**Background**
Biology laboratories keep cells and magnetic beads in suspension by turning closed tubes slowly end over end. Much of this happens in cold rooms and incubators, where a mains cable is a nuisance. We need a small tube rotator mixer that runs there without a cable.

**Goals**
- Take 16 closed tubes of 0.5, 1.5 or 2 mL. Bodies are 7.9 mm (0.5 mL) and 10.8 mm in diameter and up to 40 mm long; a full 2 mL tube weighs 3 g.
- Turn at 12, 16 and 20 rpm, within 2 rpm, plus two programmes that turn for 30 s and rest for 1 or 5 minutes.
- A tube goes in or out with less than 3 N, and upside down it resists three times its weight.
- All tubes lift out together, without tools, and their contents stay visible.
- Run 24 h on a charge and recharge within 4 h. Users replace the cells with ones from any shop.
- Controls work through gloves, with at most 5 N.
- If all the tubes leak (32 mL), the unit catches the liquid and keeps it off the electrics.

**Constraints**
- At most 320 x 110 mm on the shelf and 120 mm high while turning, without the plug. At most 750 g with cells.
- 4 to 37 °C; wiped with mild detergent or 70% ethanol.
- Charged from our existing 12 V, 25 W adapter: barrel plug 5.5 x 2.1 mm, centre positive.
- 2,000 a year. Production cost at most 80 euros with its share of tooling, without cells and adapter.
- We assemble and test in house and have a machine shop with saws, lathes, mills and a press brake. Regular suppliers do casting, extrusion, moulding, stamping, springs, printing, laser cutting, plating, painting, film work and circuit boards.

# The design

### Small loads, one awkward push
Sixteen full tubes weigh 0.47 N. With their centre about 8 mm off the axis they need 3.8 N mm. The tube holder itself comes to about 2.1 N, and bearing friction adds about 3 N mm, so normal running takes about 7 N mm. I design for 50 N mm, because a sleeve or a loose cap will brush the tubes one day.

### A long rack, not a wheel
Sixteen tubes standing radially on a wheel need an inner circle of 16 x 11 / π = 56 mm. With 40 mm tubes the wheel is 136 mm across, over the 120 mm height. A single row on a bar fails on length: at 14 mm pitch it takes 224 mm, and with 95 mm for a drive tower and 19 mm for a post it reaches 338 mm.

Two rows of eight at 20 mm pitch fit a block of 163 x 40 x 40 mm. The tower stands at one end and the post at the other. The base is 281 x 96 x 85 mm.

### Two open bearings
A rack hung from one end would need a coupling to undo. Instead, a journal at each end drops into a saddle that is open at the top, and weight keeps it there. Ball bearings would cost more and dislike spills; at 20 rpm the larger journal's surface moves only 21 mm/s, so plain plastic serves.

- Drive end: an acetal gearwheel with a 20.1 mm journal, in a nylon seat 20.5 mm wide.
- Far end: a 9.6 mm stainless journal in a 10 mm acetal seat. This bearing clips out for washing.

The saddles flare at the mouth. Total end play is 0.8 mm. A rack from the incubator set into a cold base is longer by 163 x 0.00007 x 33 = 0.38 mm, which leaves 0.42 mm for the tolerances of block and housing.

### Where the pinion pushes
The rack must mesh as it is lowered, so the pinion lies below the gearwheel. Both are module 0.8, with 16 and 28 teeth and centres 17.6 mm apart. At 50 N mm the teeth push with 50 / 11.2 = 4.5 N along the pitch circle and 1.6 N apart. With the pinion straight below, those 1.6 N lift against the 1.05 N of weight at that end, and the rack climbs. I set the pinion 15 degrees to one side. In the right direction of rotation the tangential push then takes back 1.15 N, and only about 0.4 N of lift remains. The motor's polarity is therefore part of the design.

The gearwheel's journal is smaller than its tooth roots (20.1 against 20.4 mm), so a tilted rack slides out over the pinion's tips.

The bought gearmotor makes 60 rpm at 6 V. With the pack down to 4.0 V, the rack still reaches about 22 rpm at 7 N mm. The controller reads the motor's own voltage to hold speed, which saves an encoder and its wires.

### One ring grips four tubes
A spring clip for every tube would mean 16 clips for each of the two diameters. Instead, each group of four bores surrounds a 15.5 mm middle bore, with an EPDM O-ring in a groove under each face. The groove breaks into the four bores, and the ring presses each tube against the far wall. The overlap is 0.86 mm on a 10.8 mm tube and 0.71 mm on a 7.9 mm one. Eight rings do the work.

Each tube bore is stepped: 11.1 mm from one face, 8.1 mm from the other. Turning the block over changes the tube size, and one bore takes one tube at a time.

The block is cast acrylic, for visibility. A clear moulding 40 mm thick would sink and trap voids, and the grooves are undercuts, so it is milled, polished and annealed. It is probably the dearest piece.

### Cells, board and motor in one stack
Lithium packs are not sold in every shop, so I use four NiMH cells. C cells weigh about 80 g each and would bring the unit to about 860 g; AA cells weigh 27 g.

Four AA cells side by side take 60 mm. A 54 mm board beside them makes 114 mm, too wide, so the board lies above. This stack sets the axis height: bay roof at 23 mm above the bench, board top at 30.6 mm, motor centre at 45 mm, rack axis at 62 mm.

The charger gives about 0.85 A when warm: 2000 mAh x 1.2 / 850 mA = 2.8 h. A probe between the middle cells watches their temperature. A shoulder beside each plus contact stands 0.6 mm proud, so a reversed cell's flat base cannot touch, while a proper button, at least 1 mm high, can.

### Six keys under one film
Three speeds, two programmes and off make six keys. They sit on the tower's flank, which leans back 28 degrees. Dome switches lie under a sealed polyester film with raised pillows 11 mm across, wide enough for gloves.

### Where a leak goes
The trough's floor is a shallow basin, about 7 mm deep and 85 mm wide over 166 mm: two thirds of that product is 66 mL. A shelf that leans one degree lengthwise sets the height of the front and rear rims, because the liquid at the high end then stands 166 x tan 1° = 2.9 mm lower. Rims 3 mm lower would hold 40 mL on a level shelf, but little more than half of that on the leaning one. With these rims the liquid there is still 5.5 mm deep and 73 mm wide at mid-length, which makes about 44 mL. The drive bearing plugs the tower's window, and its spout leads liquid back over the sill. There is no gasket. What creeps past leaves through two holes in the bottom plate, clear of the cells.

### Shaped for 2,000 a year
- Housing, bottom plate, lid, bearings and gears are injection moulded. Tower, trough and post are one ABS piece: one large tool, no seam under the tubes, and both bearing places from the same mould. Window and pocket open upward, along the pull.
- The motor bracket is laser-cut galvanised steel with one bend, which needs no tool of its own.
- The idler journal is turned. The contacts are stamped from soft steel strip and plated.
- The key spacer is die-cut, the overlay formed hot.
- Gearmotor, cells, switches, socket, O-rings, feet and screws are bought.

### Order of assembly
1. Screw the bracket to the gearmotor; add drive bearing, pinion and push-on ring.
2. Bring this drive up inside the tower and into the window, and screw it to the housing from below.
3. Bond key board, spacer and overlay into their recess.
4. Fit contacts, probe, selector and board to the bottom plate. Plug the leads, close the plate, add the feet.
5. Fit cells and lid. Click in the idler bearing.
6. Fit rings, gearwheel and journal to the block, and lower the rack in.

### Check against the brief
- **16 tubes of three sizes, visible, lifted out without tools:** bores of 11.1 and 8.1 mm take the 10.8 and 7.9 mm bodies, and the clear rack lifts off; met.
- **Speeds and programmes:** 20 rpm is within reach on a low pack; the 2 rpm tolerance is to be tested. The programmes' firmware has yet to be written.
- **Tube forces:** estimated at 1.4 N at most to move a tube, and about 0.3 N of hold against 3 x 0.03 = 0.09 N; to be tested.
- **24 h:** estimated motor current is 45 mA, and 2000 mAh allows 83 mA, but the board's own draw has to be worked out and added; to be tested.
- **Recharge in 4 h:** 2.8 h worked for 2000 mAh, to be tested. Cells above about 2800 mAh take longer than 4 h: the charger needs more current, unless the buyer, still to be asked, lets a label exclude them.
- **Cells from any shop, existing adapter:** AA cells, a 5.5 x 2.1 mm socket and 12 x 0.7 = 8.4 W of 25 W; met, except that the board's layout must still show centre positive.
- **Keys:** estimated 3.3 N at the click and 4.1 N at the stop; to be tested.
- **Leaks:** against the 32 mL needed, 66 mL can be caught on a level shelf and about 44 mL on one that leans one degree lengthwise, met. Keeping liquid off the electrics without a gasket is to be tested.
- **Size:** 281 x 96 mm, and about 97 mm high with tubes pushed home, within 320 x 110 x 120 mm; met.
- **Mass:** about 650 g of 750 g; met.
- **4 to 37 °C:** end play suffices if the tolerances on length stay within 0.42 mm, which the drawings must ensure; running and charging are to be tested.
- **Cleaning:** met for mild detergent, which the outer plastics all withstand. Ethanol wipes on the annealed acrylic are to be tested; ethanol must not stand on it.
- **80 euros:** not costed; quotes, assembly time and the tooling's share have to be added up. Plain bearings, the one-piece housing and the missing encoder serve it.

One weak spot remains. The saddle's slight flare adds to the lift, so without friction a blocked rack would climb out near 100 N mm, while the motor at its full 6 V stalls only at 200 x 28 / 16 = 350 N mm. Friction at the saddle's side has to hold it down, and that needs a test. Before release the controller must also cap the motor's current, so that the rack stays below 100 N mm; no such limit is shown yet.

design.py (build123d, millimetres) builds the pieces and their assembly, and ends with product, the parts list, where each made piece names the folder of its shop programs. Its other words: bodies: what moves as one, the first standing still; joins: how the copies of a body hold; joints: a tree, each at 0 in the pose drawn; after: joints that move first; holds_by: the pair that keeps a setting, or hand, or load; lifts_off: kept on by its weight, or free to be pulled out; lifted: off the floor for this move; couples: gears, screws, belts and cables; followers: pushed along until they touch; cables: drawn only; order: each copy with the way it comes from, and how far; show: about six seconds of the product at work; comes_out: pulls right out; limbs: a latch, tab or flap that bends as part of its piece; yearly: how many are made in a year; spec: the ratings, loads, sizes and flows of such a product; harnesses: wires and cables with their ends, holds and runs, cut to length. Part 1 of 2:

FILE: design.py
"""Battery tube rotator: a moulded base with gearmotor, cells and keypad, and a clear rack that drops into two open bearings."""
from functools import cache
from math import acos, cos, degrees, pi, radians, sin, tan

from build123d import *


# Housing
LENGTH, WIDTH, HEIGHT, SKIRT_Z = 281, 96, 85, 4
WALL, DRAFT = 2.5, 1
FLANK, RIDGE_R, KNEE_R = 28, 12.5, 6
END_R, END_LEAN = 165, 5  # both ends bow outward and lean in
TOWER_X, POST_X = -45, 121.5
TROUGH_Z, TROUGH_R = 9.5, 125  # the curve lifts the rims, so that a leaning shelf spills nothing
STEP_X, STEP_Z = -51.5, 71
FIN_X, POST_Z = 130.2, 77.5
WINDOW_W, WINDOW_R, SILL_Z = 25, 8, 34.5
WELL_X, WELL_W, WELL_Z, SLOT_W = 124.4, 16.4, 46, 12.4  # pocket for the idler bearing
SOCKET_X, SOCKET_HOLE = -134.3, 11.5
BOSS_D, PILOT_D, RIB_T = 6, 2.3, 1.5  # for 2.9 thread-forming screws
PLATE_SCREWS = [(x, y) for x in (-126.5, -56, 128.5) for y in (-39, 39)]

# Rack
AXIS_Z, RACK_X, RACK_POSE = 62, 38.5, 43
BLOCK_L, BLOCK_W = 163, 40
STATIONS, STATION_PITCH, TUBE_PITCH = 4, 40, 20
WIDE_D, WIDE_DEPTH, BOWL_R = 11.1, 30.5, 4.75  # hole for 1.5 and 2 mL tubes
NARROW_D = 8.1  # hole for 0.5 mL tubes
LEAD_IN, MIDDLE_D, NOTCH_W = 0.5, 15.5, 3.2
CORD, RING_DEPTH, GROOVE_W = 2.5, 3.5, 2.7
RING_BORES = {1: 14.5, -1: 17}  # under the wide mouths, and under the narrow ones
THREAD_D, TAP_DRILL, THREAD_DEPTH, DRILL_DEPTH = 4, 3.3, 9.6, 11
PEG_D, PEG_Y, PEG_DEPTH = 3, -7.5, 3
STUB_L, STUB_WEB = 8, 3  # gearwheel and journal
SCREW_HOLE, HEAD_HOLE, WASHER_T = 4.3, 7.5, 0.5
IDLER_SEAT, DRIVE_SEAT, PLAY, END_PLAY = 10, 20.5, 0.4, 0.4  # the journals lie on the floors of their seats
JOURNAL_BEVEL, HOLLOW_D = 0.6, 14

# Drive
MODULE, WHEEL_TEETH, PINION_TEETH, BACKLASH = 0.8, 28, 16, 0.2
MESH_ANGLE = -15  # the pinion stands to one side, so that its teeth push the rack sideways and not up
WHEEL_FACE, PINION_FACE, PINION_WEB, PINION_RECESS, PINION_HUB = 4, 3.2, 2, 7.6, 3.6
BEARING_T, BEARING_W, BEARING_GAP, THIN_WALL, SPOUT_L, SPOUT_H = 5, 33, 0.8, 1.3, 3.2, 6.5
IDLER_TOP, IDLER_NOSE, LEG_Y, NUB = 10, 5.8, 6.3, 0.45
PINION_PLAY = 0.06  # on the motor's shaft
MOTOR_D, MOTOR_L, GEARBOX_L, TAG_PITCH = 20, 44, 19, 12
MOTOR_HOLES, SPIGOT_D, SPIGOT_L, SHAFT_D, SHAFT_L, SHAFT_FLAT = 15, 7, 2.5, 4, 10, 1.5
BRACKET_T, BRACKET_W, BRACKET_TOP_W, BRACKET_SLANT, BRACKET_DROP, BRACKET_RISE, FLANGE_L = 1.21, 50, 26, 18, 12.7, 11, 14
FLANGE_HOLE, FLANGE_HOLES, FLANGE_HOLE_D, MOTOR_HOLE_D, SPIGOT_HOLE_D, CORNER_R = 9.5, 42, 3.2, 2.8, 7.2, 2

# Keypad
PAD_X, PAD_Z, PAD_R, TIP_X, TIP_R = -79.5, 42, 30.5, 44, 5.5
KEY_RING, KEY_D, LAMP_RISE, LAMP_D = 17, 11, 7, 1.4
KEY_BOARD_R, KEY_BOARD_T, SPACER_T, KEY_SPAN, EMBOSS = 27, 0.8, 1.25, 14, 0.3  # the pillows stand 0.05 clear of the stems
BOND_T, LUG_W, LUG_L = 0.15, 4, 1.5  # glue under the key board, and the lug that lines up board and spacer
OVERLAY_T = 0.27
KEY_H, KEY_TRAVEL, SWITCH_H, TAIL_X = 1.5, 0.25, 0.8, 4

# Bottom plate, cells and main board
PLATE_T, PLATE_HOLE_D = 2, 3.5
FEET, FOOT_D = [(x, y) for x in (-116, 116) for y in (-39, 39)], 8
BAY_X, BAY_L, BAY_W, BAY_H = -91, 57.5, 60.4, 15  # for four AA cells
CELL_D, CELL_L, CELL_PITCH = 14.3, 50.3, 15
LID_L, LID_W, LID_R, LID_SCREWS, LID_TURNS = 80, 66, 4, 72, 8
CONTACT_T, CONTACT_W, TAB_W, TAB_L, TAB_R = 0.46, 6.6, 4, 2.5, 0.5
RAMP_H, RAMP_ANGLE, LIP_L, SHOULDER = 3.3, 25, 3, 0.6  # an AA cell's button is 1 high at least (IEC 60086)
SENSOR_X, SENSOR_Z, SENSOR_D, SENSOR_L = -72, 16.8, 4, 8  # its tip lies between the middle cells
DRAINS = [(-46.5, 0), (128, 0)]
SPRING_D, SPRING_WIRE, SPRING_FREE = 6, 0.55, 10
SELECTOR_X, SELECTOR_Y, SELECTOR_Z, SELECTOR_HOLES, SELECTOR_TRAVEL, KNOB_PROUD = -55, 19, 13, 15, 3, 1.5
BOARD_X, BOARD_Z, BOARD_L, BOARD_W, BOARD_T = -104, 29, 57, 54, 1.6
BOARD_HOLES = [(x, y) for x in (-11, 11) for y in (-23, 23)]

# Adapter plug
BARREL_D, BARREL_L = 5.5, 9.5  # DC barrel plug 5.5 x 2.1
SOCKET_LEGS = [(13.7, 0), (7.7, 0), (10.7, -4.7)]  # from the socket's face
PLUG_L, RELIEF_R, RELIEF_ANGLE = 22, 14, 60

# Sizes that follow from those above
STAND, HANG = (Align.CENTER, Align.CENTER, Align.MIN), (Align.CENTER, Align.CENTER, Align.MAX)
SLOPE = tan(radians(DRAFT))
APEX_Z = HEIGHT - RIDGE_R + RIDGE_R / sin(radians(FLANK))
TROUGH_AXIS = Axis((0, 0, TROUGH_Z + TROUGH_R), (1, 0, 0))
STATION_XS = [(i - (STATIONS - 1) / 2) * STATION_PITCH for i in range(STATIONS)]
TUBES = [(x + i * TUBE_PITCH / 2, j * TUBE_PITCH / 2) for x in STATION_XS for i, j in ((-1, -1), (-1, 1), (1, 1), (1, -1))]
CENTRES = MODULE * (WHEEL_TEETH + PINION_TEETH) / 2
MOTOR_Y, MOTOR_Z = CENTRES * sin(radians(MESH_ANGLE)), AXIS_Z - CENTRES * cos(radians(MESH_ANGLE))
WHEEL_X = RACK_X - BLOCK_L / 2
THRUST_X, IDLER_X = WHEEL_X - STUB_L - END_PLAY, WHEEL_X + BLOCK_L + STUB_L + END_PLAY  # the bearings' thrust faces
BEARING_X = WHEEL_X - WHEEL_FACE - BEARING_GAP - BEARING_T
MOTOR_X = BEARING_X - BRACKET_T
PINION_X = MOTOR_X + SHAFT_L - PINION_FACE
BRACKET_SCREWS = [(BEARING_X - FLANGE_HOLE, side * FLANGE_HOLES / 2) for side in (-1, 1)]
BRACKET_Z = MOTOR_Z - BRACKET_DROP + BRACKET_T
ARCH_Z = AXIS_Z - SLOT_W / 2
IDLER_BACK = Plane((0, POST_Z - AXIS_Z, IDLER_X - FIN_X + 0.1), x_dir=(1, 0, 0), z_dir=(0, SLOPE, 1))  # leans as its pocket does
PLATE_Z = SKIRT_Z + PLATE_T
ROOF_Z, CELL_Z = PLATE_Z + BAY_H, PLATE_Z + BAY_H / 2
CELL_REACH = BAY_L / 2 - CONTACT_T
LIP_Y, RAMP_L = BAY_H / 2 - RAMP_H, RAMP_H * tan(radians(RAMP_ANGLE))
SPRING_L = 2 * CELL_REACH - CELL_L
CELLS = [((i - 1.5) * CELL_PITCH, (-1) ** i) for i in range(4)]  # each cell's y, and the way its plus points
INSERTS = [(BAY_X + side * LID_SCREWS / 2, 0) for side in (-1, 1)]
SELECTOR_SCREWS = [(SELECTOR_X, SELECTOR_Y + side * SELECTOR_HOLES / 2) for side in (-1, 1)]
BOARD_SCREWS = [(BOARD_X + x, y) for x, y in BOARD_HOLES]
SOCKET_Z = BOARD_Z + BOARD_T + 6.5
PAD_DEPTH = BOND_T + KEY_BOARD_T + SPACER_T + OVERLAY_T
PAD = Plane((PAD_X, (APEX_Z - PAD_Z) * tan(radians(FLANK)), PAD_Z), x_dir=(-1, 0, 0), z_dir=(0, cos(radians(FLANK)), sin(radians(FLANK))))
KEYS = [(KEY_RING * cos(a), KEY_RING * sin(a)) for a in (radians(-90 - 60 * i) for i in range(6))]  # the off key comes first
LAMPS = [(x, y + LAMP_RISE) for x, y in KEYS]
TAIL = [*(f"LAMP{i}" for i in range(1, 8)), "GND", *(f"KEY{i}" for i in range(1, 7))]  # the flat tail's conductors, toward +x


# Outlines and bodies that several pieces share

def gap(x0, x1, floor):
    """A drafted cut that opens upward, from x0 to x1 at its floor."""
    with BuildSketch() as cut:
        Polygon((x0, floor), (x1, floor), (x1 + HEIGHT * SLOPE, floor + HEIGHT), (x0 - HEIGHT * SLOPE, floor + HEIGHT), align=None)
    return cut.sketch


def window(inset=0):
    """Outline of the tower's window, seen along the rack."""
    with BuildSketch() as outline:
        add(gap(inset - WINDOW_W / 2, WINDOW_W / 2 - inset, SILL_Z + inset))
        fillet(outline.vertices().group_by(Axis.Y)[0], WINDOW_R - inset)
    return outline.sketch


def saddle(width, top, ramp):
    """A journal's open seat in front of z = 0. Toward its mouth the sides flare, and the thrust face falls back by ramp."""
    half, knee = width / 2, top - 3.5
    with BuildPart() as seat:
        with BuildSketch():
            Polygon((-half, PLAY / 2), (half, PLAY / 2), (half + 0.1, knee), (half + 1.9, top), (-half - 1.9, top), (-half - 0.1, knee), align=None)
            with Locations((0, PLAY / 2)):
                Circle(half)
        extrude(amount=STUB_L, both=True)
        with BuildSketch(Plane.YZ):
            Polygon((-width, 0), (top - 1.6 * ramp, 0), (top, -ramp), (top, STUB_L), (-width, STUB_L), align=None)
        extrude(amount=width, both=True, mode=Mode.INTERSECT)
    return seat.part


def teardrop(grow=0):
    """Outline of the keypad."""
    tip = Vector(TIP_X, TIP_R - PAD_R)
    upper = Vector(0, 1).rotate(Axis.Z, -2 * degrees(acos(TIP_X / tip.length)))
    with BuildSketch() as outline:
        with BuildLine():
            big = ThreePointArc(upper * (PAD_R + grow), (-PAD_R - grow, 0), (0, -PAD_R - grow))
            small = ThreePointArc(tip + (0, -TIP_R - grow), tip + (TIP_R + grow, 0), tip + upper * (TIP_R + grow))
            Line(big @ 1, small @ 0)
            Line(small @ 1, big @ 0)
        make_face()
    return outline.sketch


def gear_outline(teeth):
    """Involute spur gear of 20 degrees, with a tooth on +x."""
    pitch, pressure = MODULE * teeth / 2, radians(20)
    base, root, tip = pitch * cos(pressure), pitch - 1.25 * MODULE, pitch + MODULE

    def flank(r, side):
        roll = acos(min(base / r, 1))
        angle = (pi * MODULE - BACKLASH) / (4 * pitch) + tan(pressure) - pressure - tan(roll) + roll
        return r * cos(angle), side * r * sin(angle)

    with BuildSketch() as tooth:
        with BuildLine():
            for side in (-1, 1):
                ThreePointArc(flank(base, side), flank(pitch, side), flank(tip, side))
            Line(flank(tip, -1), flank(tip, 1))
            Polyline(flank(base, -1), flank(root - 1, -1), flank(root - 1, 1), flank(base, 1))
        make_face()
    with BuildSketch() as gear:
        Circle(root)
        with PolarLocations(0, teeth):
            add(tooth.sketch)
    return gear.sketch


def d_section(play=0):
    """The motor shaft with its flat."""
    with BuildSketch() as section:
        Circle((SHAFT_D + play) / 2)
        with Locations((SHAFT_FLAT + play / 2, 0)):
            Rectangle(SHAFT_D, SHAFT_D, align=(Align.MIN, Align.CENTER), mode=Mode.SUBTRACT)
    return section.sketch


def drilled(d, depth):
    """A blind hole below z = 0 that ends in the drill's point."""
    with BuildPart() as hole:
        with BuildSketch(Plane.XZ):
            Polygon((0, 0), (0, -depth - d / 2 / tan(radians(59))), (d / 2, -depth), (d / 2, 0), align=None)
        revolve()
    return hole.part


# Housing

def hull(inset):
    """The base before the trough is cut, its faces moved in by inset."""
    half, apex = WIDTH / 2 - inset, APEX_Z - inset / sin(radians(FLANK))
    knee_y = half - 0.1
    knee_z = apex - knee_y / tan(radians(FLANK))
    with BuildPart() as body:
        with BuildSketch(Plane.YZ) as section:
            Polygon((-half, SKIRT_Z), (half, SKIRT_Z), (knee_y, knee_z), (0, apex), (-knee_y, knee_z), align=None)
            fillet(section.vertices().group_by(Axis.Y)[2], RIDGE_R - inset)
            fillet(section.vertices().group_by(Axis.Y)[1], KNEE_R - inset)
        extrude(amount=LENGTH, both=True)
        for side in (-1, 1):
            with Locations(Pos(side * LENGTH / 2, 0, SKIRT_Z) * Rot(0, -side * END_LEAN, 90 + side * 90) * Pos(END_R, 0, 0)):
                Cylinder(END_R - inset, 4 * HEIGHT, mode=Mode.INTERSECT)
    return body.part


def trough(inset):
    with BuildPart() as cut:
        with BuildSketch(Plane.XZ) as side:
            add(gap(TOWER_X - inset, POST_X + inset, TROUGH_Z - inset))
            fillet(side.vertices().group_by(Axis.Y)[0], 2 + inset)
        revolve(side.sketch.rotate(TROUGH_AXIS, -25).faces(), TROUGH_AXIS, 50)
    return cut.part


@cache
def housing_skin():
    """The housing's outer form, solid."""
    with BuildPart() as skin:
        add(hull(0))
        for side, radius in ((-1, 3), (1, 2)):
            fillet(skin.edges().filter_by(lambda e: side * e.center().X > POST_X and e.center().Z > SKIRT_Z + 0.1), radius)
        add(trough(0), mode=Mode.SUBTRACT)
        hollow = skin.faces().filter_by(lambda f: TOWER_X - 2 < f.bounding_box().min.X and f.bounding_box().max.X < POST_X + 2)
        fillet(hollow.edges().filter_by(lambda e: sum(e in f.edges() for f in hollow) == 1), 1.5)
        # Steps at the top of the tower and of the post
        for x, z, radius in ((STEP_X, STEP_Z, 2.5), (FIN_X, POST_Z, 1)):
            with BuildSketch(Plane.XZ):
                add(gap(min(x, 0), max(x, 0), z))
            extrude(amount=WIDTH, both=True, mode=Mode.SUBTRACT)
            fillet(skin.edges().filter_by(lambda e: abs(e.center().X - x) < 0.3 and e.center().Z > z + 0.1), radius)
            fillet(skin.edges().filter_by(Plane.XY).filter_by(lambda e: abs(e.center().Z - z) < 0.01 and abs(e.center().X) < abs(x) - 1), 0.6)
        # Window for gearwheel and pinion
        with BuildSketch(Plane.YZ.offset(STEP_X)):
            add(window())
        extrude(amount=10, mode=Mode.SUBTRACT)
        # Pocket for the idler bearing, whose legs pass its floor; the slot lets the journal in, a finger in under the bearing, and spills out
        with BuildSketch(Plane.XY.offset(POST_Z)), Locations(((WELL_X + FIN_X) / 2, 0)):
            Rectangle(FIN_X - WELL_X, WELL_W)
        extrude(amount=WELL_Z - WALL - POST_Z, taper=DRAFT, mode=Mode.SUBTRACT)
        with Locations(((WELL_X + FIN_X) / 2, 0, WELL_Z)):
            Box(FIN_X - WELL_X, 2 * (LEG_Y - 0.8), WALL, align=HANG)
        with BuildSketch(Plane.YZ.offset(POST_X)):
            add(gap(-SLOT_W / 2, SLOT_W / 2, WELL_Z))
        extrude(amount=5, mode=Mode.SUBTRACT)
    return skin.part


@cache
def housing_room():
    """The room inside the housing, with its bosses and ribs left out of it"""
    with BuildPart() as room:
        add(hull(WALL))
        add(trough(WALL), mode=Mode.SUBTRACT)
        with BuildSketch(Plane.XZ):
            add(gap(STEP_X - WALL, 0, STEP_Z - WALL))
            add(gap(POST_X, LENGTH, POST_Z - 6))
        extrude(amount=WIDTH, both=True, mode=Mode.SUBTRACT)
        # The walls of the idler's pocket, cored from the end wall up to the axis
        with BuildPart(mode=Mode.SUBTRACT):
            with BuildSketch(Plane.YZ.offset(POST_X)):
                add(gap(-WELL_W / 2 - 1, WELL_W / 2 + 1, WELL_Z - WALL))
            extrude(amount=30)
            with BuildSketch(Plane.XZ):
                Polygon((FIN_X + 0.9, WELL_Z - WALL), (LENGTH, WELL_Z - WALL), (LENGTH, AXIS_Z), (FIN_X + 1.2, AXIS_Z), align=None)
            extrude(amount=WELL_W, both=True, mode=Mode.SUBTRACT)
        # The wall steps in behind the keypad
        with Locations(PAD.offset(0.2 - WALL)):
            Cone(KEY_BOARD_R + 1.5, KEY_BOARD_R + 6, PAD_DEPTH, align=HANG, mode=Mode.SUBTRACT)
        # Bosses for the bottom plate, tied to the flanks, and ribs under the trough
        with BuildSketch(Plane.XY.offset(PLATE_Z + 24)):
            for x, y in PLATE_SCREWS:
                with Locations((x, y)):
                    Circle(BOSS_D / 2 + 0.2)
                with Locations((x, 1.15 * y)):
                    Rectangle(RIB_T + 0.2, 10)
        extrude(amount=-24, taper=0.5, mode=Mode.SUBTRACT)
        with BuildSketch(Plane.XY.offset(PLATE_Z + 10)), Locations((RACK_X, 0)), GridLocations(STATION_PITCH, 0, 3, 1):
            Rectangle(RIB_T, WIDTH)
        extrude(amount=-10, taper=0.5, mode=Mode.SUBTRACT)
        with Locations([(x, y, BRACKET_Z) for x, y in BRACKET_SCREWS]):
            Cone(BOSS_D / 2, BOSS_D / 2 + 0.25, 27, align=STAND, mode=Mode.SUBTRACT)
        for spots, foot, depth in ((PLATE_SCREWS, PLATE_Z, 12), (BRACKET_SCREWS[:1], BRACKET_Z, 19.5), (BRACKET_SCREWS[1:], BRACKET_Z, 16)):
            with Locations([(x, y, foot) for x, y in spots]):
                Cone(PILOT_D / 2 + 0.05, PILOT_D / 2 + 0.05 - depth * SLOPE / 1.9, depth, align=STAND)
    return room.part


def keypad_cut():
    """A shallow recess for the overlay, a flared one for the key board, and the window for its flat tail"""
    with BuildPart() as cut:
        with BuildSketch(PAD):
            add(teardrop(0.2))
        extrude(amount=OVERLAY_T / cos(radians(FLANK)), dir=(0, -1, 0))
        with Locations(PAD.offset(-OVERLAY_T)):
            Cone(KEY_BOARD_R + 0.2, KEY_BOARD_R + 1.5, PAD_DEPTH - OVERLAY_T, align=HANG)
            with Locations((0, KEY_BOARD_R + 0.4)):
                Box(LUG_W - 0.3, 2 * LUG_L, PAD_DEPTH, align=HANG, mode=Mode.SUBTRACT)
        with BuildSketch(PAD.offset(-PAD_DEPTH)), Locations((TAIL_X, 2)):
            RectangleRounded(16, 22, 2)
        extrude(amount=4, dir=(0, -1, 0))
    return cut.part


def socket_cut(reach=10):
    with BuildPart() as cut, Locations(Plane.YZ.offset(SOCKET_X + 1) * Pos(0, SOCKET_Z)):
        Cylinder(SOCKET_HOLE / 2, reach, align=HANG)
    return cut.part


def make_housing():
    with BuildPart() as housing:
        add(housing_skin())
        add([housing_room(), keypad_cut(), socket_cut()], mode=Mode.SUBTRACT)
    return housing.part


# Bottom plate and battery

def cell_box(grow, height):
    with BuildPart() as box:
        with BuildSketch(Plane.XY.offset(PLATE_Z)), Locations((BAY_X, 0)):
            Rectangle(BAY_L + 2 * (grow + BAY_H * SLOPE), BAY_W + 2 * (grow + BAY_H * SLOPE))
        extrude(amount=height, taper=DRAFT)
    return box.part


def compartment():
    """The lid's recess and the four bays"""
    with BuildPart() as shoulder:  # beside each plus contact: it keeps a reversed cell's flat base off it
        with BuildSketch(Plane.XY.offset(ROOF_Z)), Locations((-SHOULDER - BAY_H / 2 * SLOPE, 0)):
            Rectangle(3.5, 3.8, align=(Align.MIN, Align.CENTER))
        extrude(amount=-BAY_H, taper=DRAFT)
        foot = shoulder.faces().sort_by(Axis.Z)[0]
        chamfer(foot.edges().sort_by(Axis.X)[0], RAMP_L, RAMP_H, reference=foot)
    with BuildPart() as room:
        with BuildSketch(Plane.XY.offset(SKIRT_Z)), Locations((BAY_X, 0)):
            RectangleRounded(LID_L + 0.6, LID_W + 0.6, LID_R + 0.3)
        extrude(amount=PLATE_T)
        add(cell_box(0, BAY_H))
        with BuildSketch(Plane.XZ), Locations((BAY_X, PLATE_Z)):
            Trapezoid(BAY_L + 2 * RAMP_L + 0.3, RAMP_H, 90 - RAMP_ANGLE, align=(Align.CENTER, Align.MIN))
        extrude(amount=BAY_W / 2, both=True)
        with Locations([Pos(BAY_X + way * CELL_REACH, y + CONTACT_W / 2 + 2.1) * Rot(0, 0, 90 - 90 * way) for y, way in CELLS]):
            add(shoulder.part, mode=Mode.SUBTRACT)
        with BuildSketch(Plane.XY.offset(ROOF_Z)), Locations((BAY_X, 0)), GridLocations(0, CELL_PITCH, 1, 3):
            Rectangle(BAY_L - 8, 1.3)
        extrude(amount=-4.5, taper=DRAFT, mode=Mode.SUBTRACT)
        with Locations((SENSOR_X, 0, ROOF_Z)):
            Cone(SENSOR_D / 2 + 0.6, SENSOR_D / 2 + 0.5, 5, align=HANG)
    return room.part


def make_bottom_plate():
    with BuildPart() as plate:
        with BuildSketch(Plane.XY.offset(SKIRT_Z)) as outline:
            Rectangle(LENGTH, WIDTH - 2 * WALL - 0.8)
            for side in (-1, 1):
                with Locations((side * (LENGTH / 2 - END_R), 0)):
                    Circle(END_R - WALL - 0.5, mode=Mode.INTERSECT)
            fillet(outline.vertices().filter_by(lambda v: abs(v.Y) > 1), 2)
            with Locations(PLATE_SCREWS, DRAINS):
                Circle(PLATE_HOLE_D / 2, mode=Mode.SUBTRACT)
        extrude(amount=PLATE_T)
        with BuildSketch(Plane.XY.offset(PLATE_Z)), Locations((BAY_X, 0)):
            RectangleRounded(LID_L + 2 * PLATE_T, LID_W + 2 * PLATE_T, LID_R + PLATE_T)
        extrude(amount=PLATE_T)
        add(cell_box(PLATE_T, BAY_H + PLATE_T))
        add(compartment(), mode=Mode.SUBTRACT)
        # Bosses for the inserts, the selector and the board
        deck, roof = PLATE_Z + PLATE_T, ROOF_Z + PLATE_T
        for spots, d, hole, foot, top in ((INSERTS, 7.4, 4, deck, deck + 3.5), (SELECTOR_SCREWS, 4.6, 1.7, deck, SELECTOR_Z), (BOARD_SCREWS, 4.6, 1.7, roof, BOARD_Z)):
            with Locations([(x, y, top) for x, y in spots]):
                Cone(d / 2 + (top - foot) * SLOPE, d / 2, top - foot, align=HANG)
                Hole(hole / 2, 7)
        # Window for the selector's knob, hole for the sensor, slots for the contacts' tabs
        with Locations((SELECTOR_X, SELECTOR_Y, PLATE_Z)):
            Box(3.6, 3.6 + SELECTOR_TRAVEL, PLATE_T, align=STAND, mode=Mode.SUBTRACT)
        with Locations((SENSOR_X, 0, roof)):
            Hole(SENSOR_D / 2 + 0.05, PLATE_T)
        with Locations((BAY_X, 0, ROOF_Z)), GridLocations(BAY_L - 1, CELL_PITCH, 2, 4):
            Box(1, TAB_W + 0.3, PLATE_T, align=STAND, mode=Mode.SUBTRACT)
        # Rings round the feet
        with BuildSketch(Plane.XY.offset(SKIRT_Z)), Locations(FEET):
            Circle(FOOT_D / 2 + 1.5)
            Circle(FOOT_D / 2 + 0.2, mode=Mode.SUBTRACT)
        extrude(amount=-1.5)
    return plate.part


def make_battery_lid():
    with BuildPart() as lid:
        with BuildSketch():
            RectangleRounded(LID_L, LID_W, LID_R)
            with GridLocations(LID_SCREWS, 0, 2, 1):
                Circle(1.7, mode=Mode.SUBTRACT)
            with Locations((0, -LID_W / 2)):  # nail notch
                SlotOverall(14, 3.6, mode=Mode.SUBTRACT)
        extrude(amount=PLATE_T)
        # A blister covers the selector's knob, whichever way round the lid lies
        blisters = [(side * (SELECTOR_X - BAY_X), side * SELECTOR_Y) for side in (-1, 1)]
        with BuildSketch(), Locations(blisters):
            RectangleRounded(7.4, 8 + SELECTOR_TRAVEL, 2)
        extrude(amount=-1.2)
        with BuildSketch(Plane.XY.offset(PLATE_T)), Locations(blisters):
            RectangleRounded(4.4, 5 + SELECTOR_TRAVEL, 0.5)
        extrude(amount=-KNOB_PROUD - 0.3, mode=Mode.SUBTRACT)
        with BuildSketch(Plane.XY.offset(PLATE_T)), GridLocations(0, CELL_PITCH, 1, 3):
            Rectangle(BAY_L - 8, 1.2)
        extrude(amount=3.5, taper=DRAFT)
    return lid.part


def contact_outline(cells, lip, tab):
    """A plate across the end of one cell or two, with a lip of that length below and a tab over each cell."""
    with BuildSketch() as outline, Locations((0, BAY_H / 2)):
        RectangleRounded(CONTACT_W + (cells - 1) * CELL_PITCH, BAY_H - RAMP_H + lip, 0.5, align=(Align.CENTER, Align.MAX))
        with GridLocations(CELL_PITCH, 0, cells, 1):
            Rectangle(TAB_W, tab, align=(Align.CENTER, Align.MIN))
    return outline.sketch


def contact_blank(cells, tab):
    """The lip is bent back onto the bay's ramp, so that a cell meets no edge on its way in."""
    bend = Axis((0, -LIP_Y, CONTACT_T + TAB_R), (-1, 0, 0))
    lip, flat = split(extrude(contact_outline(cells, LIP_L, tab), CONTACT_T), Plane.XZ.offset(LIP_Y), Keep.BOTH).solids().sort_by(Axis.Y)
    with BuildPart() as blank:
        add(flat)
        revolve(flat.faces().sort_by(Axis.Y)[0], bend, RAMP_ANGLE)
        add(lip.rotate(bend, RAMP_ANGLE))
    return blank.part


def contact(cells):
    """The tabs pass through the roof of the bays and are folded down on it."""
    fold, blank = (BAY_H / 2 + PLATE_T - TAB_R, -TAB_R), contact_blank(cells, PLATE_T - TAB_R)
    with BuildPart() as plate:
        add(blank)
        with BuildSketch(Plane.YZ, mode=Mode.PRIVATE) as side, Locations(fold):
            Circle(TAB_R + CONTACT_T, arc_size=90, align=Align.MIN)
            Circle(TAB_R, mode=Mode.SUBTRACT)
            with Locations((TAB_R, -TAB_L)):
                Rectangle(CONTACT_T, TAB_L, align=Align.MIN)
        with GridLocations(CELL_PITCH, 0, cells, 1):
            add(extrude(side.sketch, TAB_W / 2, both=True, mode=Mode.PRIVATE))
    return plate.part


def make_bridge_contact():
    return contact(2)


def make_end_contact():
    return contact(1)


def make_cell_spring():
    with BuildPart() as spring:
        Cylinder(SPRING_D / 2, SPRING_L, align=STAND)
        Hole(SPRING_D / 2 - SPRING_WIRE)
    return spring.part


def make_main_board():
    with BuildPart() as board:
        with BuildSketch():
            RectangleRounded(BOARD_L, BOARD_W, 2)
            with Locations(BOARD_HOLES):
                Circle(1.35, mode=Mode.SUBTRACT)
            with Locations((SOCKET_X - BOARD_X, 0)), Locations(SOCKET_LEGS):
                Circle(0.8, mode=Mode.SUBTRACT)
        extrude(amount=BOARD_T)
    return board.part


# Keypad

def make_key_board():
    with BuildPart() as board:
        with BuildSketch():
            Circle(KEY_BOARD_R)
            with Locations((0, KEY_BOARD_R)):
                RectangleRounded(LUG_W, 2 * LUG_L, 0.6, mode=Mode.SUBTRACT)
        extrude(amount=KEY_BOARD_T)
    return board.part


def spacer_outline():
    with BuildSketch() as outline:
        Circle(KEY_BOARD_R)
        with Locations(KEYS):
            Circle(KEY_SPAN / 2, mode=Mode.SUBTRACT)
            SlotCenterPoint((0, LAMP_RISE / 2), (0, LAMP_RISE), 4, mode=Mode.SUBTRACT)
        with Locations((0, KEY_BOARD_R), LAMPS[1], LAMPS[-1]):  # these lamps' openings run out through the rim or into the next key's
            Rectangle(LUG_W, 10, mode=Mode.SUBTRACT)
    return outline.sketch


def make_key_spacer():
    with BuildPart() as spacer:
        extrude(spacer_outline(), SPACER_T)
    return spacer.part


def embossed(level):
    """A pillow for each key and a window for each lamp, standing on that level."""
    with BuildPart() as bumps:
        for spots, d in ((KEYS, KEY_D), (LAMPS, LAMP_D)):
            with Locations([(x, y, level) for x, y in spots]):
                Cone(d / 2 + EMBOSS, d / 2, EMBOSS, align=STAND)
    return bumps.part


def make_overlay():
    with BuildPart() as overlay:
        extrude(teardrop(), OVERLAY_T, dir=(0, 0, 1))
        add(embossed(OVERLAY_T))
        add(embossed(0), mode=Mode.SUBTRACT)
    return overlay.part


# Drive

def make_motor_bracket():
    with BuildPart() as bracket:
        with BuildSketch(Plane.XZ) as side:
            Polygon((0, BRACKET_RISE), (-BRACKET_T, BRACKET_RISE), (-BRACKET_T, BRACKET_T - BRACKET_DROP), (-FLANGE_L, BRACKET_T - BRACKET_DROP),
                    (-FLANGE_L, -BRACKET_DROP), (0, -BRACKET_DROP), align=None)
            for corner, radius in (((0, -BRACKET_DROP), 2 * BRACKET_T), ((-BRACKET_T, BRACKET_T - BRACKET_DROP), BRACKET_T)):
                fillet(side.vertices().sort_by_distance(corner)[0], radius)
        extrude(amount=BRACKET_W / 2, both=True)
        fillet(bracket.edges().group_by(Axis.X)[0].filter_by(Axis.Z), CORNER_R)
        chamfer(bracket.edges().group_by(Axis.Z)[-1].filter_by(Axis.X), (BRACKET_W - BRACKET_TOP_W) / 2, BRACKET_SLANT, reference=bracket.faces().sort_by(Axis.Z)[-1])
        with Locations(Plane.YZ), Locations((MOTOR_Y, 0)):
            Hole(SPIGOT_HOLE_D / 2)
            with GridLocations(MOTOR_HOLES, 0, 2, 1):
                Hole(MOTOR_HOLE_D / 2)
        with Locations((-FLANGE_HOLE, 0, BRACKET_T - BRACKET_DROP)), GridLocations(0, FLANGE_HOLES, 1, 2):
            Hole(FLANGE_HOLE_D / 2, BRACKET_T)
    return bracket.part


def make_drive_bearing():
    """Plugs the tower's window from inside and is trapped there by the bracket. It centres on the gearbox and carries the gearwheel's journal."""
    back, half, top, sill = BEARING_X - THRUST_X, BEARING_W / 2, STEP_Z - WALL - AXIS_Z - 0.05, SILL_Z - AXIS_Z
    face, motor = back + BEARING_T, (MOTOR_Y, MOTOR_Z - AXIS_Z)
    wall = Plane((0, TROUGH_Z - WALL - AXIS_Z, TOWER_X - WALL - THRUST_X - 0.05), z_dir=(0, SLOPE, 1))
    with BuildPart() as bearing:
        # The flange lies on the wall's inner face, which sets the rack's end play
        with BuildSketch(Plane.XY.offset(back)) as flange:
            Polygon((-half, sill - 2.5), (half, sill - 2.5), (half, 0), (half - 3.2, top), (3.2 - half, top), (-half, 0), align=None)
            fillet(flange.vertices().group_by(Axis.Y)[0], 4)
        extrude(amount=BEARING_T, taper=0.5)
        split(bisect_by=wall, keep=Keep.BOTTOM)
        # Plug and spout: what is spilt on the gears runs down a channel and out over the sill
        for low, high, height in ((face - 1.5, face, top - sill - 0.1), (face, face + SPOUT_L, SPOUT_H)):
            with BuildSketch(Plane.XY.offset(low)), Locations((0, -AXIS_Z)):
                add(window(0.15))
                with Locations((0, SILL_Z)):
                    Rectangle(BEARING_W, 2 * height, mode=Mode.INTERSECT)
            extrude(amount=high - low, taper=0.5)
        with BuildSketch(Plane.XY.offset(face - 1)):
            with Locations((0, -AXIS_Z)):
                add(window(0.15 + THIN_WALL))
            with Locations((0, -DRIVE_SEAT / 2 - THIN_WALL)):
                Rectangle(BEARING_W, HEIGHT, align=(Align.CENTER, Align.MAX), mode=Mode.INTERSECT)
        extrude(amount=SPOUT_L + 1, taper=-3, mode=Mode.SUBTRACT)
        # The thrust face ends behind the edge that the tower's step drips from
        add(saddle(DRIVE_SEAT, top, 0.9), mode=Mode.SUBTRACT)
        # Cored from the dry side, where the motor's screws lie
        with BuildSketch(Plane.XY.offset(back)):
            with Locations((0, sill - 1.2)):
                RectangleRounded(BEARING_W - 2 * THIN_WALL, 2.4 - sill, 2.7, align=(Align.CENTER, Align.MIN))
            Circle(DRIVE_SEAT / 2 + THIN_WALL, mode=Mode.SUBTRACT)
            with Locations(motor):
                Circle(SPIGOT_D / 2 + THIN_WALL, mode=Mode.SUBTRACT)
        extrude(amount=2.4, mode=Mode.SUBTRACT)
        with Locations(motor):
            Hole(SPIGOT_D / 2 + 0.05)
    return bearing.part


def make_idler_bearing():
    """Stands on its pocket's floor. The nubs on its two legs click in under the pocket's walls, and a finger lifts it by its nose."""
    foot, arch, catch = WELL_Z - AXIS_Z, ARCH_Z - AXIS_Z, WELL_Z - WALL - AXIS_Z - 0.1
    front = Plane((0, POST_Z - AXIS_Z, IDLER_X - WELL_X - 0.1), z_dir=(0, -SLOPE, 1))

    def side(height, out=0):
        return WELL_W / 2 - 0.1 - (POST_Z - AXIS_Z - height) * SLOPE + out, height

    with BuildPart() as bearing:
        with BuildSketch(Plane.XY.offset(-2)):
            Polygon((0, IDLER_TOP), (0, foot), (LEG_Y - 1, foot), (LEG_Y - 1, arch), (LEG_Y, arch), (LEG_Y, catch - 2.6),
                    side(catch - 2.6, -0.2), side(catch - 0.8, NUB + 0.1), side(catch), side(IDLER_TOP), align=None)
            mirror(about=Plane.YZ)
        extrude(amount=6, taper=0.5)
        split(bisect_by=IDLER_BACK)
        split(bisect_by=front, keep=Keep.BOTTOM)
        with Locations((0, arch, 0)):
            Box(2 * LEG_Y - 1, -foot, IDLER_NOSE, align=(Align.CENTER, Align.MAX, Align.MIN), mode=Mode.SUBTRACT)
        # The nose fills the post's slot, so that the bearing goes in only with its bevel toward the rack
        with BuildSketch(Plane.XY.offset(IDLER_NOSE)), Locations((0, arch)):
            Rectangle(SLOT_W, IDLER_TOP - 5 - arch, align=(Align.CENTER, Align.MIN))
        extrude(amount=-2.9)
        add(saddle(IDLER_SEAT, IDLER_TOP, 1.2), mode=Mode.SUBTRACT)
        chamfer(bearing.edges().group_by(Axis.Z)[-1].filter_by(lambda e: abs(e.center().X) < IDLER_SEAT / 2 + 0.2 and e.center().Y > arch + 0.5), 0.5)
    return bearing.part


def make_pinion():
    """Slides on up to the end of the shaft's flat, which carries the torque; a push-on ring in the recess keeps it there."""
    with BuildPart() as pinion:
        extrude(gear_outline(PINION_TEETH), PINION_FACE)
        with Locations((0, 0, PINION_WEB)):
            Cylinder(PINION_RECESS / 2, PINION_FACE, align=STAND, mode=Mode.SUBTRACT)
        Cylinder(SPIGOT_D / 2 - 0.2, PINION_HUB, align=HANG)
        extrude(d_section(PINION_PLAY), PINION_HUB, both=True, mode=Mode.SUBTRACT)
    return pinion.part


# Rack

def make_gearwheel():
    """Its journal is just smaller than the teeth's roots, so that it slides over the pinion's tips when the rack is tilted."""
    with BuildPart() as wheel:
        extrude(gear_outline(WHEEL_TEETH), WHEEL_FACE)
        with Locations((0, 0, WHEEL_FACE)):
            Cylinder((DRIVE_SEAT - PLAY) / 2, STUB_L - WHEEL_FACE, align=STAND)  # stepped down from the teeth's tips
        chamfer(wheel.edges().group_by(Axis.Z)[-1], 0.5)
        with Locations((0, 0, STUB_WEB)):
            Cone(HOLLOW_D / 2, HOLLOW_D / 2 + 0.1, STUB_L - STUB_WEB, align=STAND, mode=Mode.SUBTRACT)
            Hole(SCREW_HOLE / 2)
        with Locations((0, PEG_Y)):
            Cylinder(PEG_D / 2 - 0.05, PEG_DEPTH - 0.5, align=HANG)
    return wheel.part


def make_journal():
    with BuildPart() as journal:
        Cylinder((IDLER_SEAT - PLAY) / 2, STUB_L, align=STAND)
        chamfer(journal.edges().filter_by(GeomType.CIRCLE), JOURNAL_BEVEL)
        with Locations((0, 0, STUB_L)):
            CounterBoreHole(SCREW_HOLE / 2, HEAD_HOLE / 2, STUB_L - STUB_WEB)
    return journal.part


def make_block():
    """The rack for tubes of 0.5 to 2 mL, annealed after machining. The rings grip a tube at any depth."""
    with BuildPart() as bowl:
        Cylinder(WIDE_D / 2, WIDE_DEPTH, align=HANG)
        fillet(bowl.edges().sort_by(Axis.Z)[0], BOWL_R)
    with BuildPart() as block:
        Box(BLOCK_L, BLOCK_W, BLOCK_W)
        with Locations([(x, 0) for x in STATION_XS]):
            Hole(MIDDLE_D / 2)
        with Locations([(x, y, BLOCK_W / 2) for x, y in TUBES]):
            Hole(NARROW_D / 2)
            add(bowl.part, mode=Mode.SUBTRACT)
        for side, d in ((1, WIDE_D), (-1, NARROW_D)):
            face = Plane((0, 0, side * BLOCK_W / 2), x_dir=(1, 0, 0), z_dir=(0, 0, side))
            with Locations(face), Locations(TUBES):
                Cone(d / 2, d / 2 + LEAD_IN * tan(radians(30)), LEAD_IN, align=HANG, mode=Mode.SUBTRACT)
            # Each ring's groove breaks into the four bores round it; two notches let a pick under the ring
            groove_d = RING_BORES[side] + 2 * CORD
            with Locations(face), Locations([(x, 0, -RING_DEPTH) for x in STATION_XS]):
                Cylinder(groove_d / 2, GROOVE_W, mode=Mode.SUBTRACT)
            with BuildSketch(face), Locations([(x, 0) for x in STATION_XS]):
                SlotOverall(groove_d + 0.5, NOTCH_W)
            extrude(amount=-RING_DEPTH, mode=Mode.SUBTRACT)
            # Both ends are tapped M4 and have a hole for the gearwheel's peg
            end = Pos(side * BLOCK_L / 2) * Rot(0, side * 90, 0)
            with Locations(end):
                Hole(THREAD_D / 2, THREAD_DEPTH)
                add(drilled(TAP_DRILL, DRILL_DEPTH), mode=Mode.SUBTRACT)
            with Locations(end * Pos(0, PEG_Y)):
                add(drilled(PEG_D, PEG_DEPTH), mode=Mode.SUBTRACT)
    return block.part


# Bought parts

def make_gearmotor():
    with BuildPart() as motor:
        Cylinder(MOTOR_D / 2, GEARBOX_L, align=HANG)
        with BuildSketch(Plane.XY.offset(-GEARBOX_L)):
            Circle(MOTOR_D / 2 - 0.1)
            Rectangle(15, MOTOR_D, mode=Mode.INTERSECT)
        extrude(amount=GEARBOX_L - MOTOR_L)
        Cylinder(SPIGOT_D / 2, SPIGOT_L, align=STAND)
        with GridLocations(0, MOTOR_HOLES, 1, 2):
            Hole(1.25, 4)
        with Locations((0, 0, -MOTOR_L)), GridLocations(0, TAG_PITCH, 1, 2):
            Box(2, 0.4, 3, align=HANG)
    return motor.part


def make_motor_shaft():
    with BuildPart() as shaft:
        with BuildSketch(Plane.XY.offset(SPIGOT_L)):
            add(d_section())
        extrude(amount=SHAFT_L - SPIGOT_L)
        with Locations((0, 0, SPIGOT_L)):
            Cylinder(SHAFT_D / 2, SHAFT_L - PINION_FACE - PINION_HUB - SPIGOT_L, align=STAND)
    return shaft.part


def make_socket():
    with BuildPart() as socket:
        with Locations((0, 0, BOARD_Z + BOARD_T - SOCKET_Z)):
            Box(14.4, 9, 11, align=(Align.MIN, Align.CENTER, Align.MIN))
            with Locations([(x, y, 1) for x, y in SOCKET_LEGS]):
                Cylinder(0.65, 4, align=HANG)
        with BuildSketch(Plane.YZ):
            Circle(BARREL_D / 2 + 0.05)
            Circle(1, mode=Mode.SUBTRACT)
        extrude(amount=BARREL_L + 0.2, mode=Mode.SUBTRACT)
    return socket.part


def make_plug():
    bend = Axis((-PLUG_L, RELIEF_R, 0), (0, 0, -1))
    with BuildPart() as plug:
        with BuildSketch() as side:
            Polygon((0, 0), (0, 5), (4 - PLUG_L, 5), (-PLUG_L, 4.4), (-PLUG_L, 0), align=None)
            with Locations((-12, 5)), GridLocations(1.2, 0, 10, 1):
                Circle(0.45)
            with Locations((0, 1.05)):
                Rectangle(BARREL_L, BARREL_D / 2 - 1.05, align=Align.MIN)
        revolve(axis=Axis.X)
        # Strain relief: three collars on a bent core
        for radius, start, sweep in ((2.4, 0, RELIEF_ANGLE), (4.3, 0, 12), (3.9, 23, 13), (3.4, 47, 13)):
            with BuildSketch(Plane.YZ.offset(-PLUG_L), mode=Mode.PRIVATE) as ring:
                Circle(radius)
            revolve(ring.sketch.rotate(bend, start).faces(), bend, sweep)
    return plug.part


def make_selector():
    with BuildPart() as switch:
        with BuildSketch():
            Rectangle(5.8, SELECTOR_HOLES + 4.5)
            with GridLocations(0, SELECTOR_HOLES, 1, 2):
                Circle(1.15, mode=Mode.SUBTRACT)
        extrude(amount=0.5)
        Box(5.8, 10, 5.5, align=STAND)
        with GridLocations(0, 3, 1, 3):
            Box(1.5, 0.5, 8, align=STAND)
    return switch.part


def make_sensor():
    with BuildPart() as sensor:
        Cylinder(SENSOR_D / 2, SENSOR_L, align=STAND)
        fillet(sensor.edges().sort_by(Axis.Z)[0], SENSOR_D / 2 - 0.1)
    return sensor.part


def make_cell():  # NiMH, IEC HR6 (AA)
    with BuildPart() as cell:
        Cylinder(CELL_D / 2, CELL_L - 1.2, align=STAND)
        chamfer(cell.edges().filter_by(GeomType.CIRCLE), 0.4)
        Cylinder(2.55, CELL_L, align=STAND)
    return cell.part


def make_ring(bore, d, t, align=STAND):  # insert, lock washer and push-on ring without their knurl, ribs and teeth
    with BuildPart() as ring:
        Cylinder(d / 2, t, align=align)
        Hole(bore / 2)
    return ring.part


def make_screw(d, length, head_d, head_h, kind="pan"):
    """The head bears on z = 0."""
    with BuildPart() as screw:
        Cylinder(d / 2, length, align=HANG)
        Cylinder(head_d / 2, head_h, align=STAND)
        fillet(screw.edges().sort_by(Axis.Z)[-1], head_h * (0.5 if kind == "pan" else 0.1))
        with BuildSketch(screw.faces().sort_by(Axis.Z)[-1]):
            if kind == "pan":
                for turn in (0, 90):
                    Rectangle(d, d / 4, rotation=turn)
            else:
                RegularPolygon(0.35 * d, 6, major_radius=False)
        extrude(amount=-head_h / 2, mode=Mode.SUBTRACT)
    return screw.part


def contact_place(end, y):
    return Plane((BAY_X + end * CELL_REACH, y, CELL_Z), x_dir=(0, end, 0), z_dir=(end, 0, 0)).location


def cell_place(y, way, along):
    return Plane((BAY_X + way * (along - CELL_REACH), y, CELL_Z), x_dir=(0, 1, 0), z_dir=(way, 0, 0)).location

UP, ALONG_X = Rot(180, 0, 0), Rot(0, 90, 0)
RACK = Pos(RACK_X, 0, AXIS_Z) * Rot(RACK_POSE, 0, 0)
RACK_ENDS = [RACK * Pos(side * BLOCK_L / 2) * Rot(0, side * 90, 0) for side in (-1, 1)]
PINION_POSE = Rot(MESH_ANGLE + (180 - (RACK_POSE - MESH_ANGLE) * WHEEL_TEETH) / PINION_TEETH, 0, 0) * ALONG_X
KEY_FLOOR = PAD.offset(-SPACER_T - OVERLAY_T)

if __name__ == "__main__":
    housing_screw, small_screw = make_screw(2.9, 9.5, 5.5, 2.4), make_screw(2.2, 6.5, 4.2, 1.8)
    motor_screw, lid_screw, rack_screw = make_screw(2.5, 4, 5, 2.1), make_screw(3, 6, 5.6, 2.4), make_screw(4, 12, 7, 4, "cap")
    bridge, end_contact, spring, cell = make_bridge_contact(), make_end_contact(), make_cell_spring(), make_cell()
    rings = {side: Torus((bore + CORD) / 2, CORD / 2) for side, bore in RING_BORES.items()}
    foot = Cone(FOOT_D / 2 - 0.65, FOOT_D / 2, SKIRT_Z, align=HANG)
    insert, washer = make_ring(3, 4, 4, HANG), make_ring(SCREW_HOLE, 7, WASHER_T)
    key_switch = Box(5.2, 5.2, SWITCH_H, align=STAND)
    key_stem = Cylinder(1.5, KEY_H - SWITCH_H, align=STAND)
    knob = Box(3, 3, SELECTOR_Z - PLATE_Z + KNOB_PROUD, align=HANG)
    assembly = Compound(children=[
        Pos() * make_housing(),  # Housing-1
        Pos() * make_bottom_plate(),  # Bottom plate-1
        *[Pos(x, y, SKIRT_Z) * UP * housing_screw for x, y in PLATE_SCREWS],  # Plate screw
        *[Pos(x, y, SKIRT_Z) * foot for x, y in FEET],  # Foot
        Pos(BAY_X, 0, SKIRT_Z) * make_battery_lid(),  # Battery lid-1
        *[Pos(x, y, PLATE_Z) * UP * insert for x, y in INSERTS],  # Insert
        *[Pos(x, y, SKIRT_Z) * UP * lid_screw for x, y in INSERTS],  # Lid screw
        *[contact_place(end, i * CELL_PITCH) * bridge for i, end in ((-1, -1), (0, 1), (1, -1))],  # Bridge contact
        *[contact_place(1, y) * end_contact for y, _ in (CELLS[0], CELLS[-1])],  # End contact
        *[cell_place(y, way, 0) * spring for y, way in CELLS],  # Cell spring
        *[cell_place(y, way, SPRING_L) * cell for y, way in CELLS],  # Cell
        Pos(SENSOR_X, 0, SENSOR_Z) * make_sensor(),  # Cell sensor-1
        Pos(SELECTOR_X, SELECTOR_Y, SELECTOR_Z) * make_selector(),  # Selector-1
        Pos(SELECTOR_X, SELECTOR_Y - SELECTOR_TRAVEL / 2, SELECTOR_Z) * knob,  # Selector knob-1
        *[Pos(x, y, SELECTOR_Z + 0.5) * small_screw for x, y in SELECTOR_SCREWS],  # Selector screw
        Pos(BOARD_X, 0, BOARD_Z) * make_main_board(),  # Main board-1
        *[Pos(x, y, BOARD_Z + BOARD_T) * small_screw for x, y in BOARD_SCREWS],  # Board screw
        Pos(SOCKET_X, 0, SOCKET_Z) * make_socket(),  # Socket-1
        Pos(SOCKET_X, 0, SOCKET_Z) * make_plug(),  # Plug-1
        KEY_FLOOR.offset(-KEY_BOARD_T).location * make_key_board(),  # Key board-1
        *[KEY_FLOOR.location * Pos(x, y) * key_switch for x, y in KEYS],  # Key switch
        *[KEY_FLOOR.location * Pos(x, y, SWITCH_H) * key_stem for x, y in KEYS],  # Key stem
        KEY_FLOOR.location * make_key_spacer(),  # Key spacer-1
        PAD.offset(-OVERLAY_T).location * make_overlay(),  # Overlay-1
        Pos(MOTOR_X, MOTOR_Y, MOTOR_Z) * ALONG_X * make_gearmotor(),  # Gearmotor-1
        Pos(MOTOR_X, MOTOR_Y, MOTOR_Z) * PINION_POSE * make_motor_shaft(),  # Motor shaft-1
        Pos(PINION_X, MOTOR_Y, MOTOR_Z) * PINION_POSE * make_pinion(),  # Pinion-1
        Pos(PINION_X + PINION_WEB, MOTOR_Y, MOTOR_Z) * PINION_POSE * make_ring(SHAFT_D, 7, 0.25),  # Push-on ring-1
        Pos(BEARING_X, 0, MOTOR_Z) * make_motor_bracket(),  # Motor bracket-1
        Pos(THRUST_X, 0, AXIS_Z) * Plane.YZ.location * make_drive_bearing(),  # Drive bearing-1
        *[Pos(BEARING_X, MOTOR_Y + side * MOTOR_HOLES / 2, MOTOR_Z) * ALONG_X * motor_screw for side in (-1, 1)],  # Motor screw
        *[Pos(x, y, BRACKET_Z - BRACKET_T) * UP * housing_screw for x, y in BRACKET_SCREWS],  # Bracket screw
        Pos(IDLER_X, 0, AXIS_Z) * Rot(0, 0, 180) * Plane.YZ.location * make_idler_bearing(),  # Idler bearing-1
        RACK * make_block(),  # Block-1
        *[RACK * Pos(x, 0, BLOCK_W / 2 - RING_DEPTH) * rings[1] for x in STATION_XS],  # Small grip ring
        *[RACK * Pos(x, 0, RING_DEPTH - BLOCK_W / 2) * rings[-1] for x in STATION_XS],  # Large grip ring
        RACK_ENDS[0] * make_gearwheel(),  # Gearwheel-1
        RACK_ENDS[1] * make_journal(),  # Journal-1
        *[end * Pos(0, 0, STUB_WEB) * washer for end in RACK_ENDS],  # Lock washer
        *[end * Pos(0, 0, STUB_WEB + WASHER_T) * rack_screw for end in RACK_ENDS],  # Rack screw
    ])


def copies(name, count):
    return [f"{name}-{i + 1}" for i in range(count)]


def put(names, way, travel):
    return {"put": names.split(", ") if isinstance(names, str) else names, "from": list(way), "travel": travel}


def made(name, material, finish, **more):
    return {name: {"folder": name.lower().replace(" ", "_"), "material": material, "finish": finish, **more}}


ORANGE = "#e07b26 plastic"
MOTOR = "spur gearmotor 20 mm, 6 V 0.6 W, 60 rpm free, 50 N mm rated, 200 N mm stalled, 4 mm D shaft"
KEY = "dome key switch 5.2 x 5.2 x 1.5, 1.6 N, 12 V 50 mA"
SELECTOR = "panel slide switch SPDT, 30 V 0.3 A"
ABOVE, BELOW, RIGHT, LEFT, FRONT = (0, 0, 1), (0, 0, -1), (1, 0, 0), (-1, 0, 0), tuple(PAD.z_dir)
MOUTH = Plane(RACK).z_dir
RINGS = copies("Small grip ring", STATIONS) + copies("Large grip ring", STATIONS)
TAB_X, TAB_Z = BAY_X + CELL_REACH - TAB_R - TAB_L / 2, ROOF_Z + PLATE_T + CONTACT_T
CORD_WAY = Vector(LEFT).rotate(Axis.Z, -RELIEF_ANGLE)
CORD_START = Vector(SOCKET_X - PLUG_L, RELIEF_R, SOCKET_Z) + CORD_WAY.rotate(Axis.Z, 90) * RELIEF_R
RACK_MOUTHS = [Plane(RACK).from_local_coords((*TUBES[0], side * BLOCK_W / 2)) for side in (1, -1)]
RACK_TOP = Plane(RACK).from_local_coords((0, BLOCK_W / 2 - 5, BLOCK_W / 2))
TAIL_LOOP = [(16, 58), (6, 78), (-5, 79), (-10, 71), (-3, 66), (7, 62), (6, 56), (-8, 58), (-19, 53), (-28, 37)]  # slack to plug it with the plate 80 off
LEGS = [("front leg", 1), ("rear leg", -1)]
SPRING_SEATS = ["Bridge contact-1", "Bridge contact-2", "Bridge contact-3", "End contact-2"]

product = {
    "name": "Battery tube rotator",
    "yearly": 2000,
    "pieces": {
        **made("Housing", "ABS", ORANGE),
        **made("Bottom plate", "ABS", ORANGE),
        **made("Battery lid", "ABS", ORANGE),
        **made("Bridge contact", "steel DC01", "nickel", set=True),
        **made("End contact", "steel DC01", "nickel", set=True),
        **made("Cell spring", "spring steel", "nickel"),
        **made("Main board", "FR4", "green"),
        **made("Key board", "FR4", "green"),
        **made("Key spacer", "PET", "white plastic"),
        **made("Overlay", "PET", "#9cc7ec plastic", flexible=True),
        **made("Motor bracket", "galvanised steel DX51D", "zinc steel"),
        **made("Drive bearing", "PA6", "black plastic"),
        **made("Idler bearing", "acetal (POM)", "black plastic"),
        **made("Pinion", "PA6", "grey plastic"),
        **made("Gearwheel", "acetal (POM)", "black plastic"),
        **made("Journal", "stainless steel 303", "stainless steel"),
        **made("Block", "acrylic", "clear"),
        "Small grip ring": {"bought": "ORING 14.5x2.5", "material": "rubber EPDM", "finish": "black rubber"},
        "Large grip ring": {"bought": "ORING 17x2.5", "material": "rubber EPDM", "finish": "black rubber"},
        "Gearmotor": {"bought": MOTOR, "material": "steel", "finish": "zinc steel", "grams": 44,
                      "threads": [{"male": False, "d": 2.5, "pitch": 0.45, "from": [0, y, 0], "to": [0, y, -4]} for y in (-MOTOR_HOLES / 2, MOTOR_HOLES / 2)]},
        "Motor shaft": {"bought": MOTOR, "material": "steel", "finish": "steel", "grams": 0.6},
        "Key switch": {"bought": KEY, "finish": "steel", "grams": 0.1},
        "Key stem": {"bought": KEY, "finish": "black plastic", "grams": 0.02},
        "Selector": {"bought": SELECTOR, "finish": "steel", "grams": 1},
        "Selector knob": {"bought": SELECTOR, "finish": "black plastic", "grams": 0.1},
        "Socket": {"bought": "DC barrel socket 5.5 x 2.1 for boards, 24 V 5 A", "finish": "black plastic", "grams": 1.5},
        "Plug": {"bought": "DC barrel plug 5.5 x 2.1 of a 12 V 25 W adapter's cord", "finish": "black plastic", "grams": 6},
        "Cell": {"bought": "CELL AA", "grams": 27},
        "Cell sensor": {"bought": "NTC thermistor probe 10 kohm B3435, epoxy head 4 x 8, with leads", "finish": "black plastic", "grams": 0.3},
        "Foot": {"bought": "FOOT 8x4"},
        "Insert": {"bought": "INSERT M3x4"},
        "Lid screw": {"bought": "ISO7045 M3x6"},
        "Motor screw": {"bought": "ISO7045 M2.5x4"},
        "Push-on ring": {"bought": "push-on retaining ring for a 4 mm shaft, 7 x 0.25", "material": "stainless spring steel 301", "finish": "stainless steel", "grams": 0.05},
        "Lock washer": {"bought": "ribbed conical lock washer 4.3 x 7 x 0.5", "material": "stainless spring steel 301", "finish": "stainless steel", "grams": 0.1},
        "Rack screw": {"bought": "ISO4762 M4x12", "material": "stainless steel 304", "finish": "stainless steel"},
        **{name: {"bought": "TAPPING 2.9x9.5"} for name in ("Plate screw", "Bracket screw")},
        **{name: {"bought": "TAPPING 2.2x6.5"} for name in ("Board screw", "Selector screw")},
    },
    "bodies": {
        "base": ["Housing-1"],
        "pinion": ["Motor shaft-1", "Pinion-1", "Push-on ring-1"],
        "rack": ["Block-1", "Gearwheel-1", "Journal-1", *copies("Lock washer", 2), *copies("Rack screw", 2), *RINGS],
        "plug": ["Plug-1"],
        "idler": ["Idler bearing-1"],
        "lid": ["Battery lid-1"],
        **{f"lid screw {i}": [f"Lid screw-{i}"] for i in (1, 2)},
        "selector": ["Selector knob-1"],
        **{f"key {i}": [f"Key stem-{i}"] for i in range(1, 7)},
    },
    "joins": [
        ["Push-on ring-1", "Motor shaft-1", "press"],  # its sprung teeth bite the shaft
        *[[screw, "Gearmotor-1", "glue"] for screw in copies("Motor screw", 2)],  # thread locker
        ["Socket-1", "Main board-1", "solder"], ["Cell sensor-1", "Bottom plate-1", "glue"],
        ["Key board-1", "Housing-1", "glue"], ["Key spacer-1", "Key board-1", "glue"], ["Overlay-1", "Key spacer-1", "glue"], ["Overlay-1", "Housing-1", "glue"],
        *[[switch, "Key board-1", "solder"] for switch in copies("Key switch", 6)],
        *[[piece, "Bottom plate-1", "press"] for piece in copies("Insert", 2)],  # knurled and set hot
        *[[piece, "Bottom plate-1", "stake"] for piece in copies("Bridge contact", 3) + copies("End contact", 2)],  # tabs folded over
        *[[spring, seat, "solder"] for spring, seat in zip(copies("Cell spring", 4), SPRING_SEATS)],
        *[[foot, "Bottom plate-1", "glue"] for foot in copies("Foot", 4)],
    ],
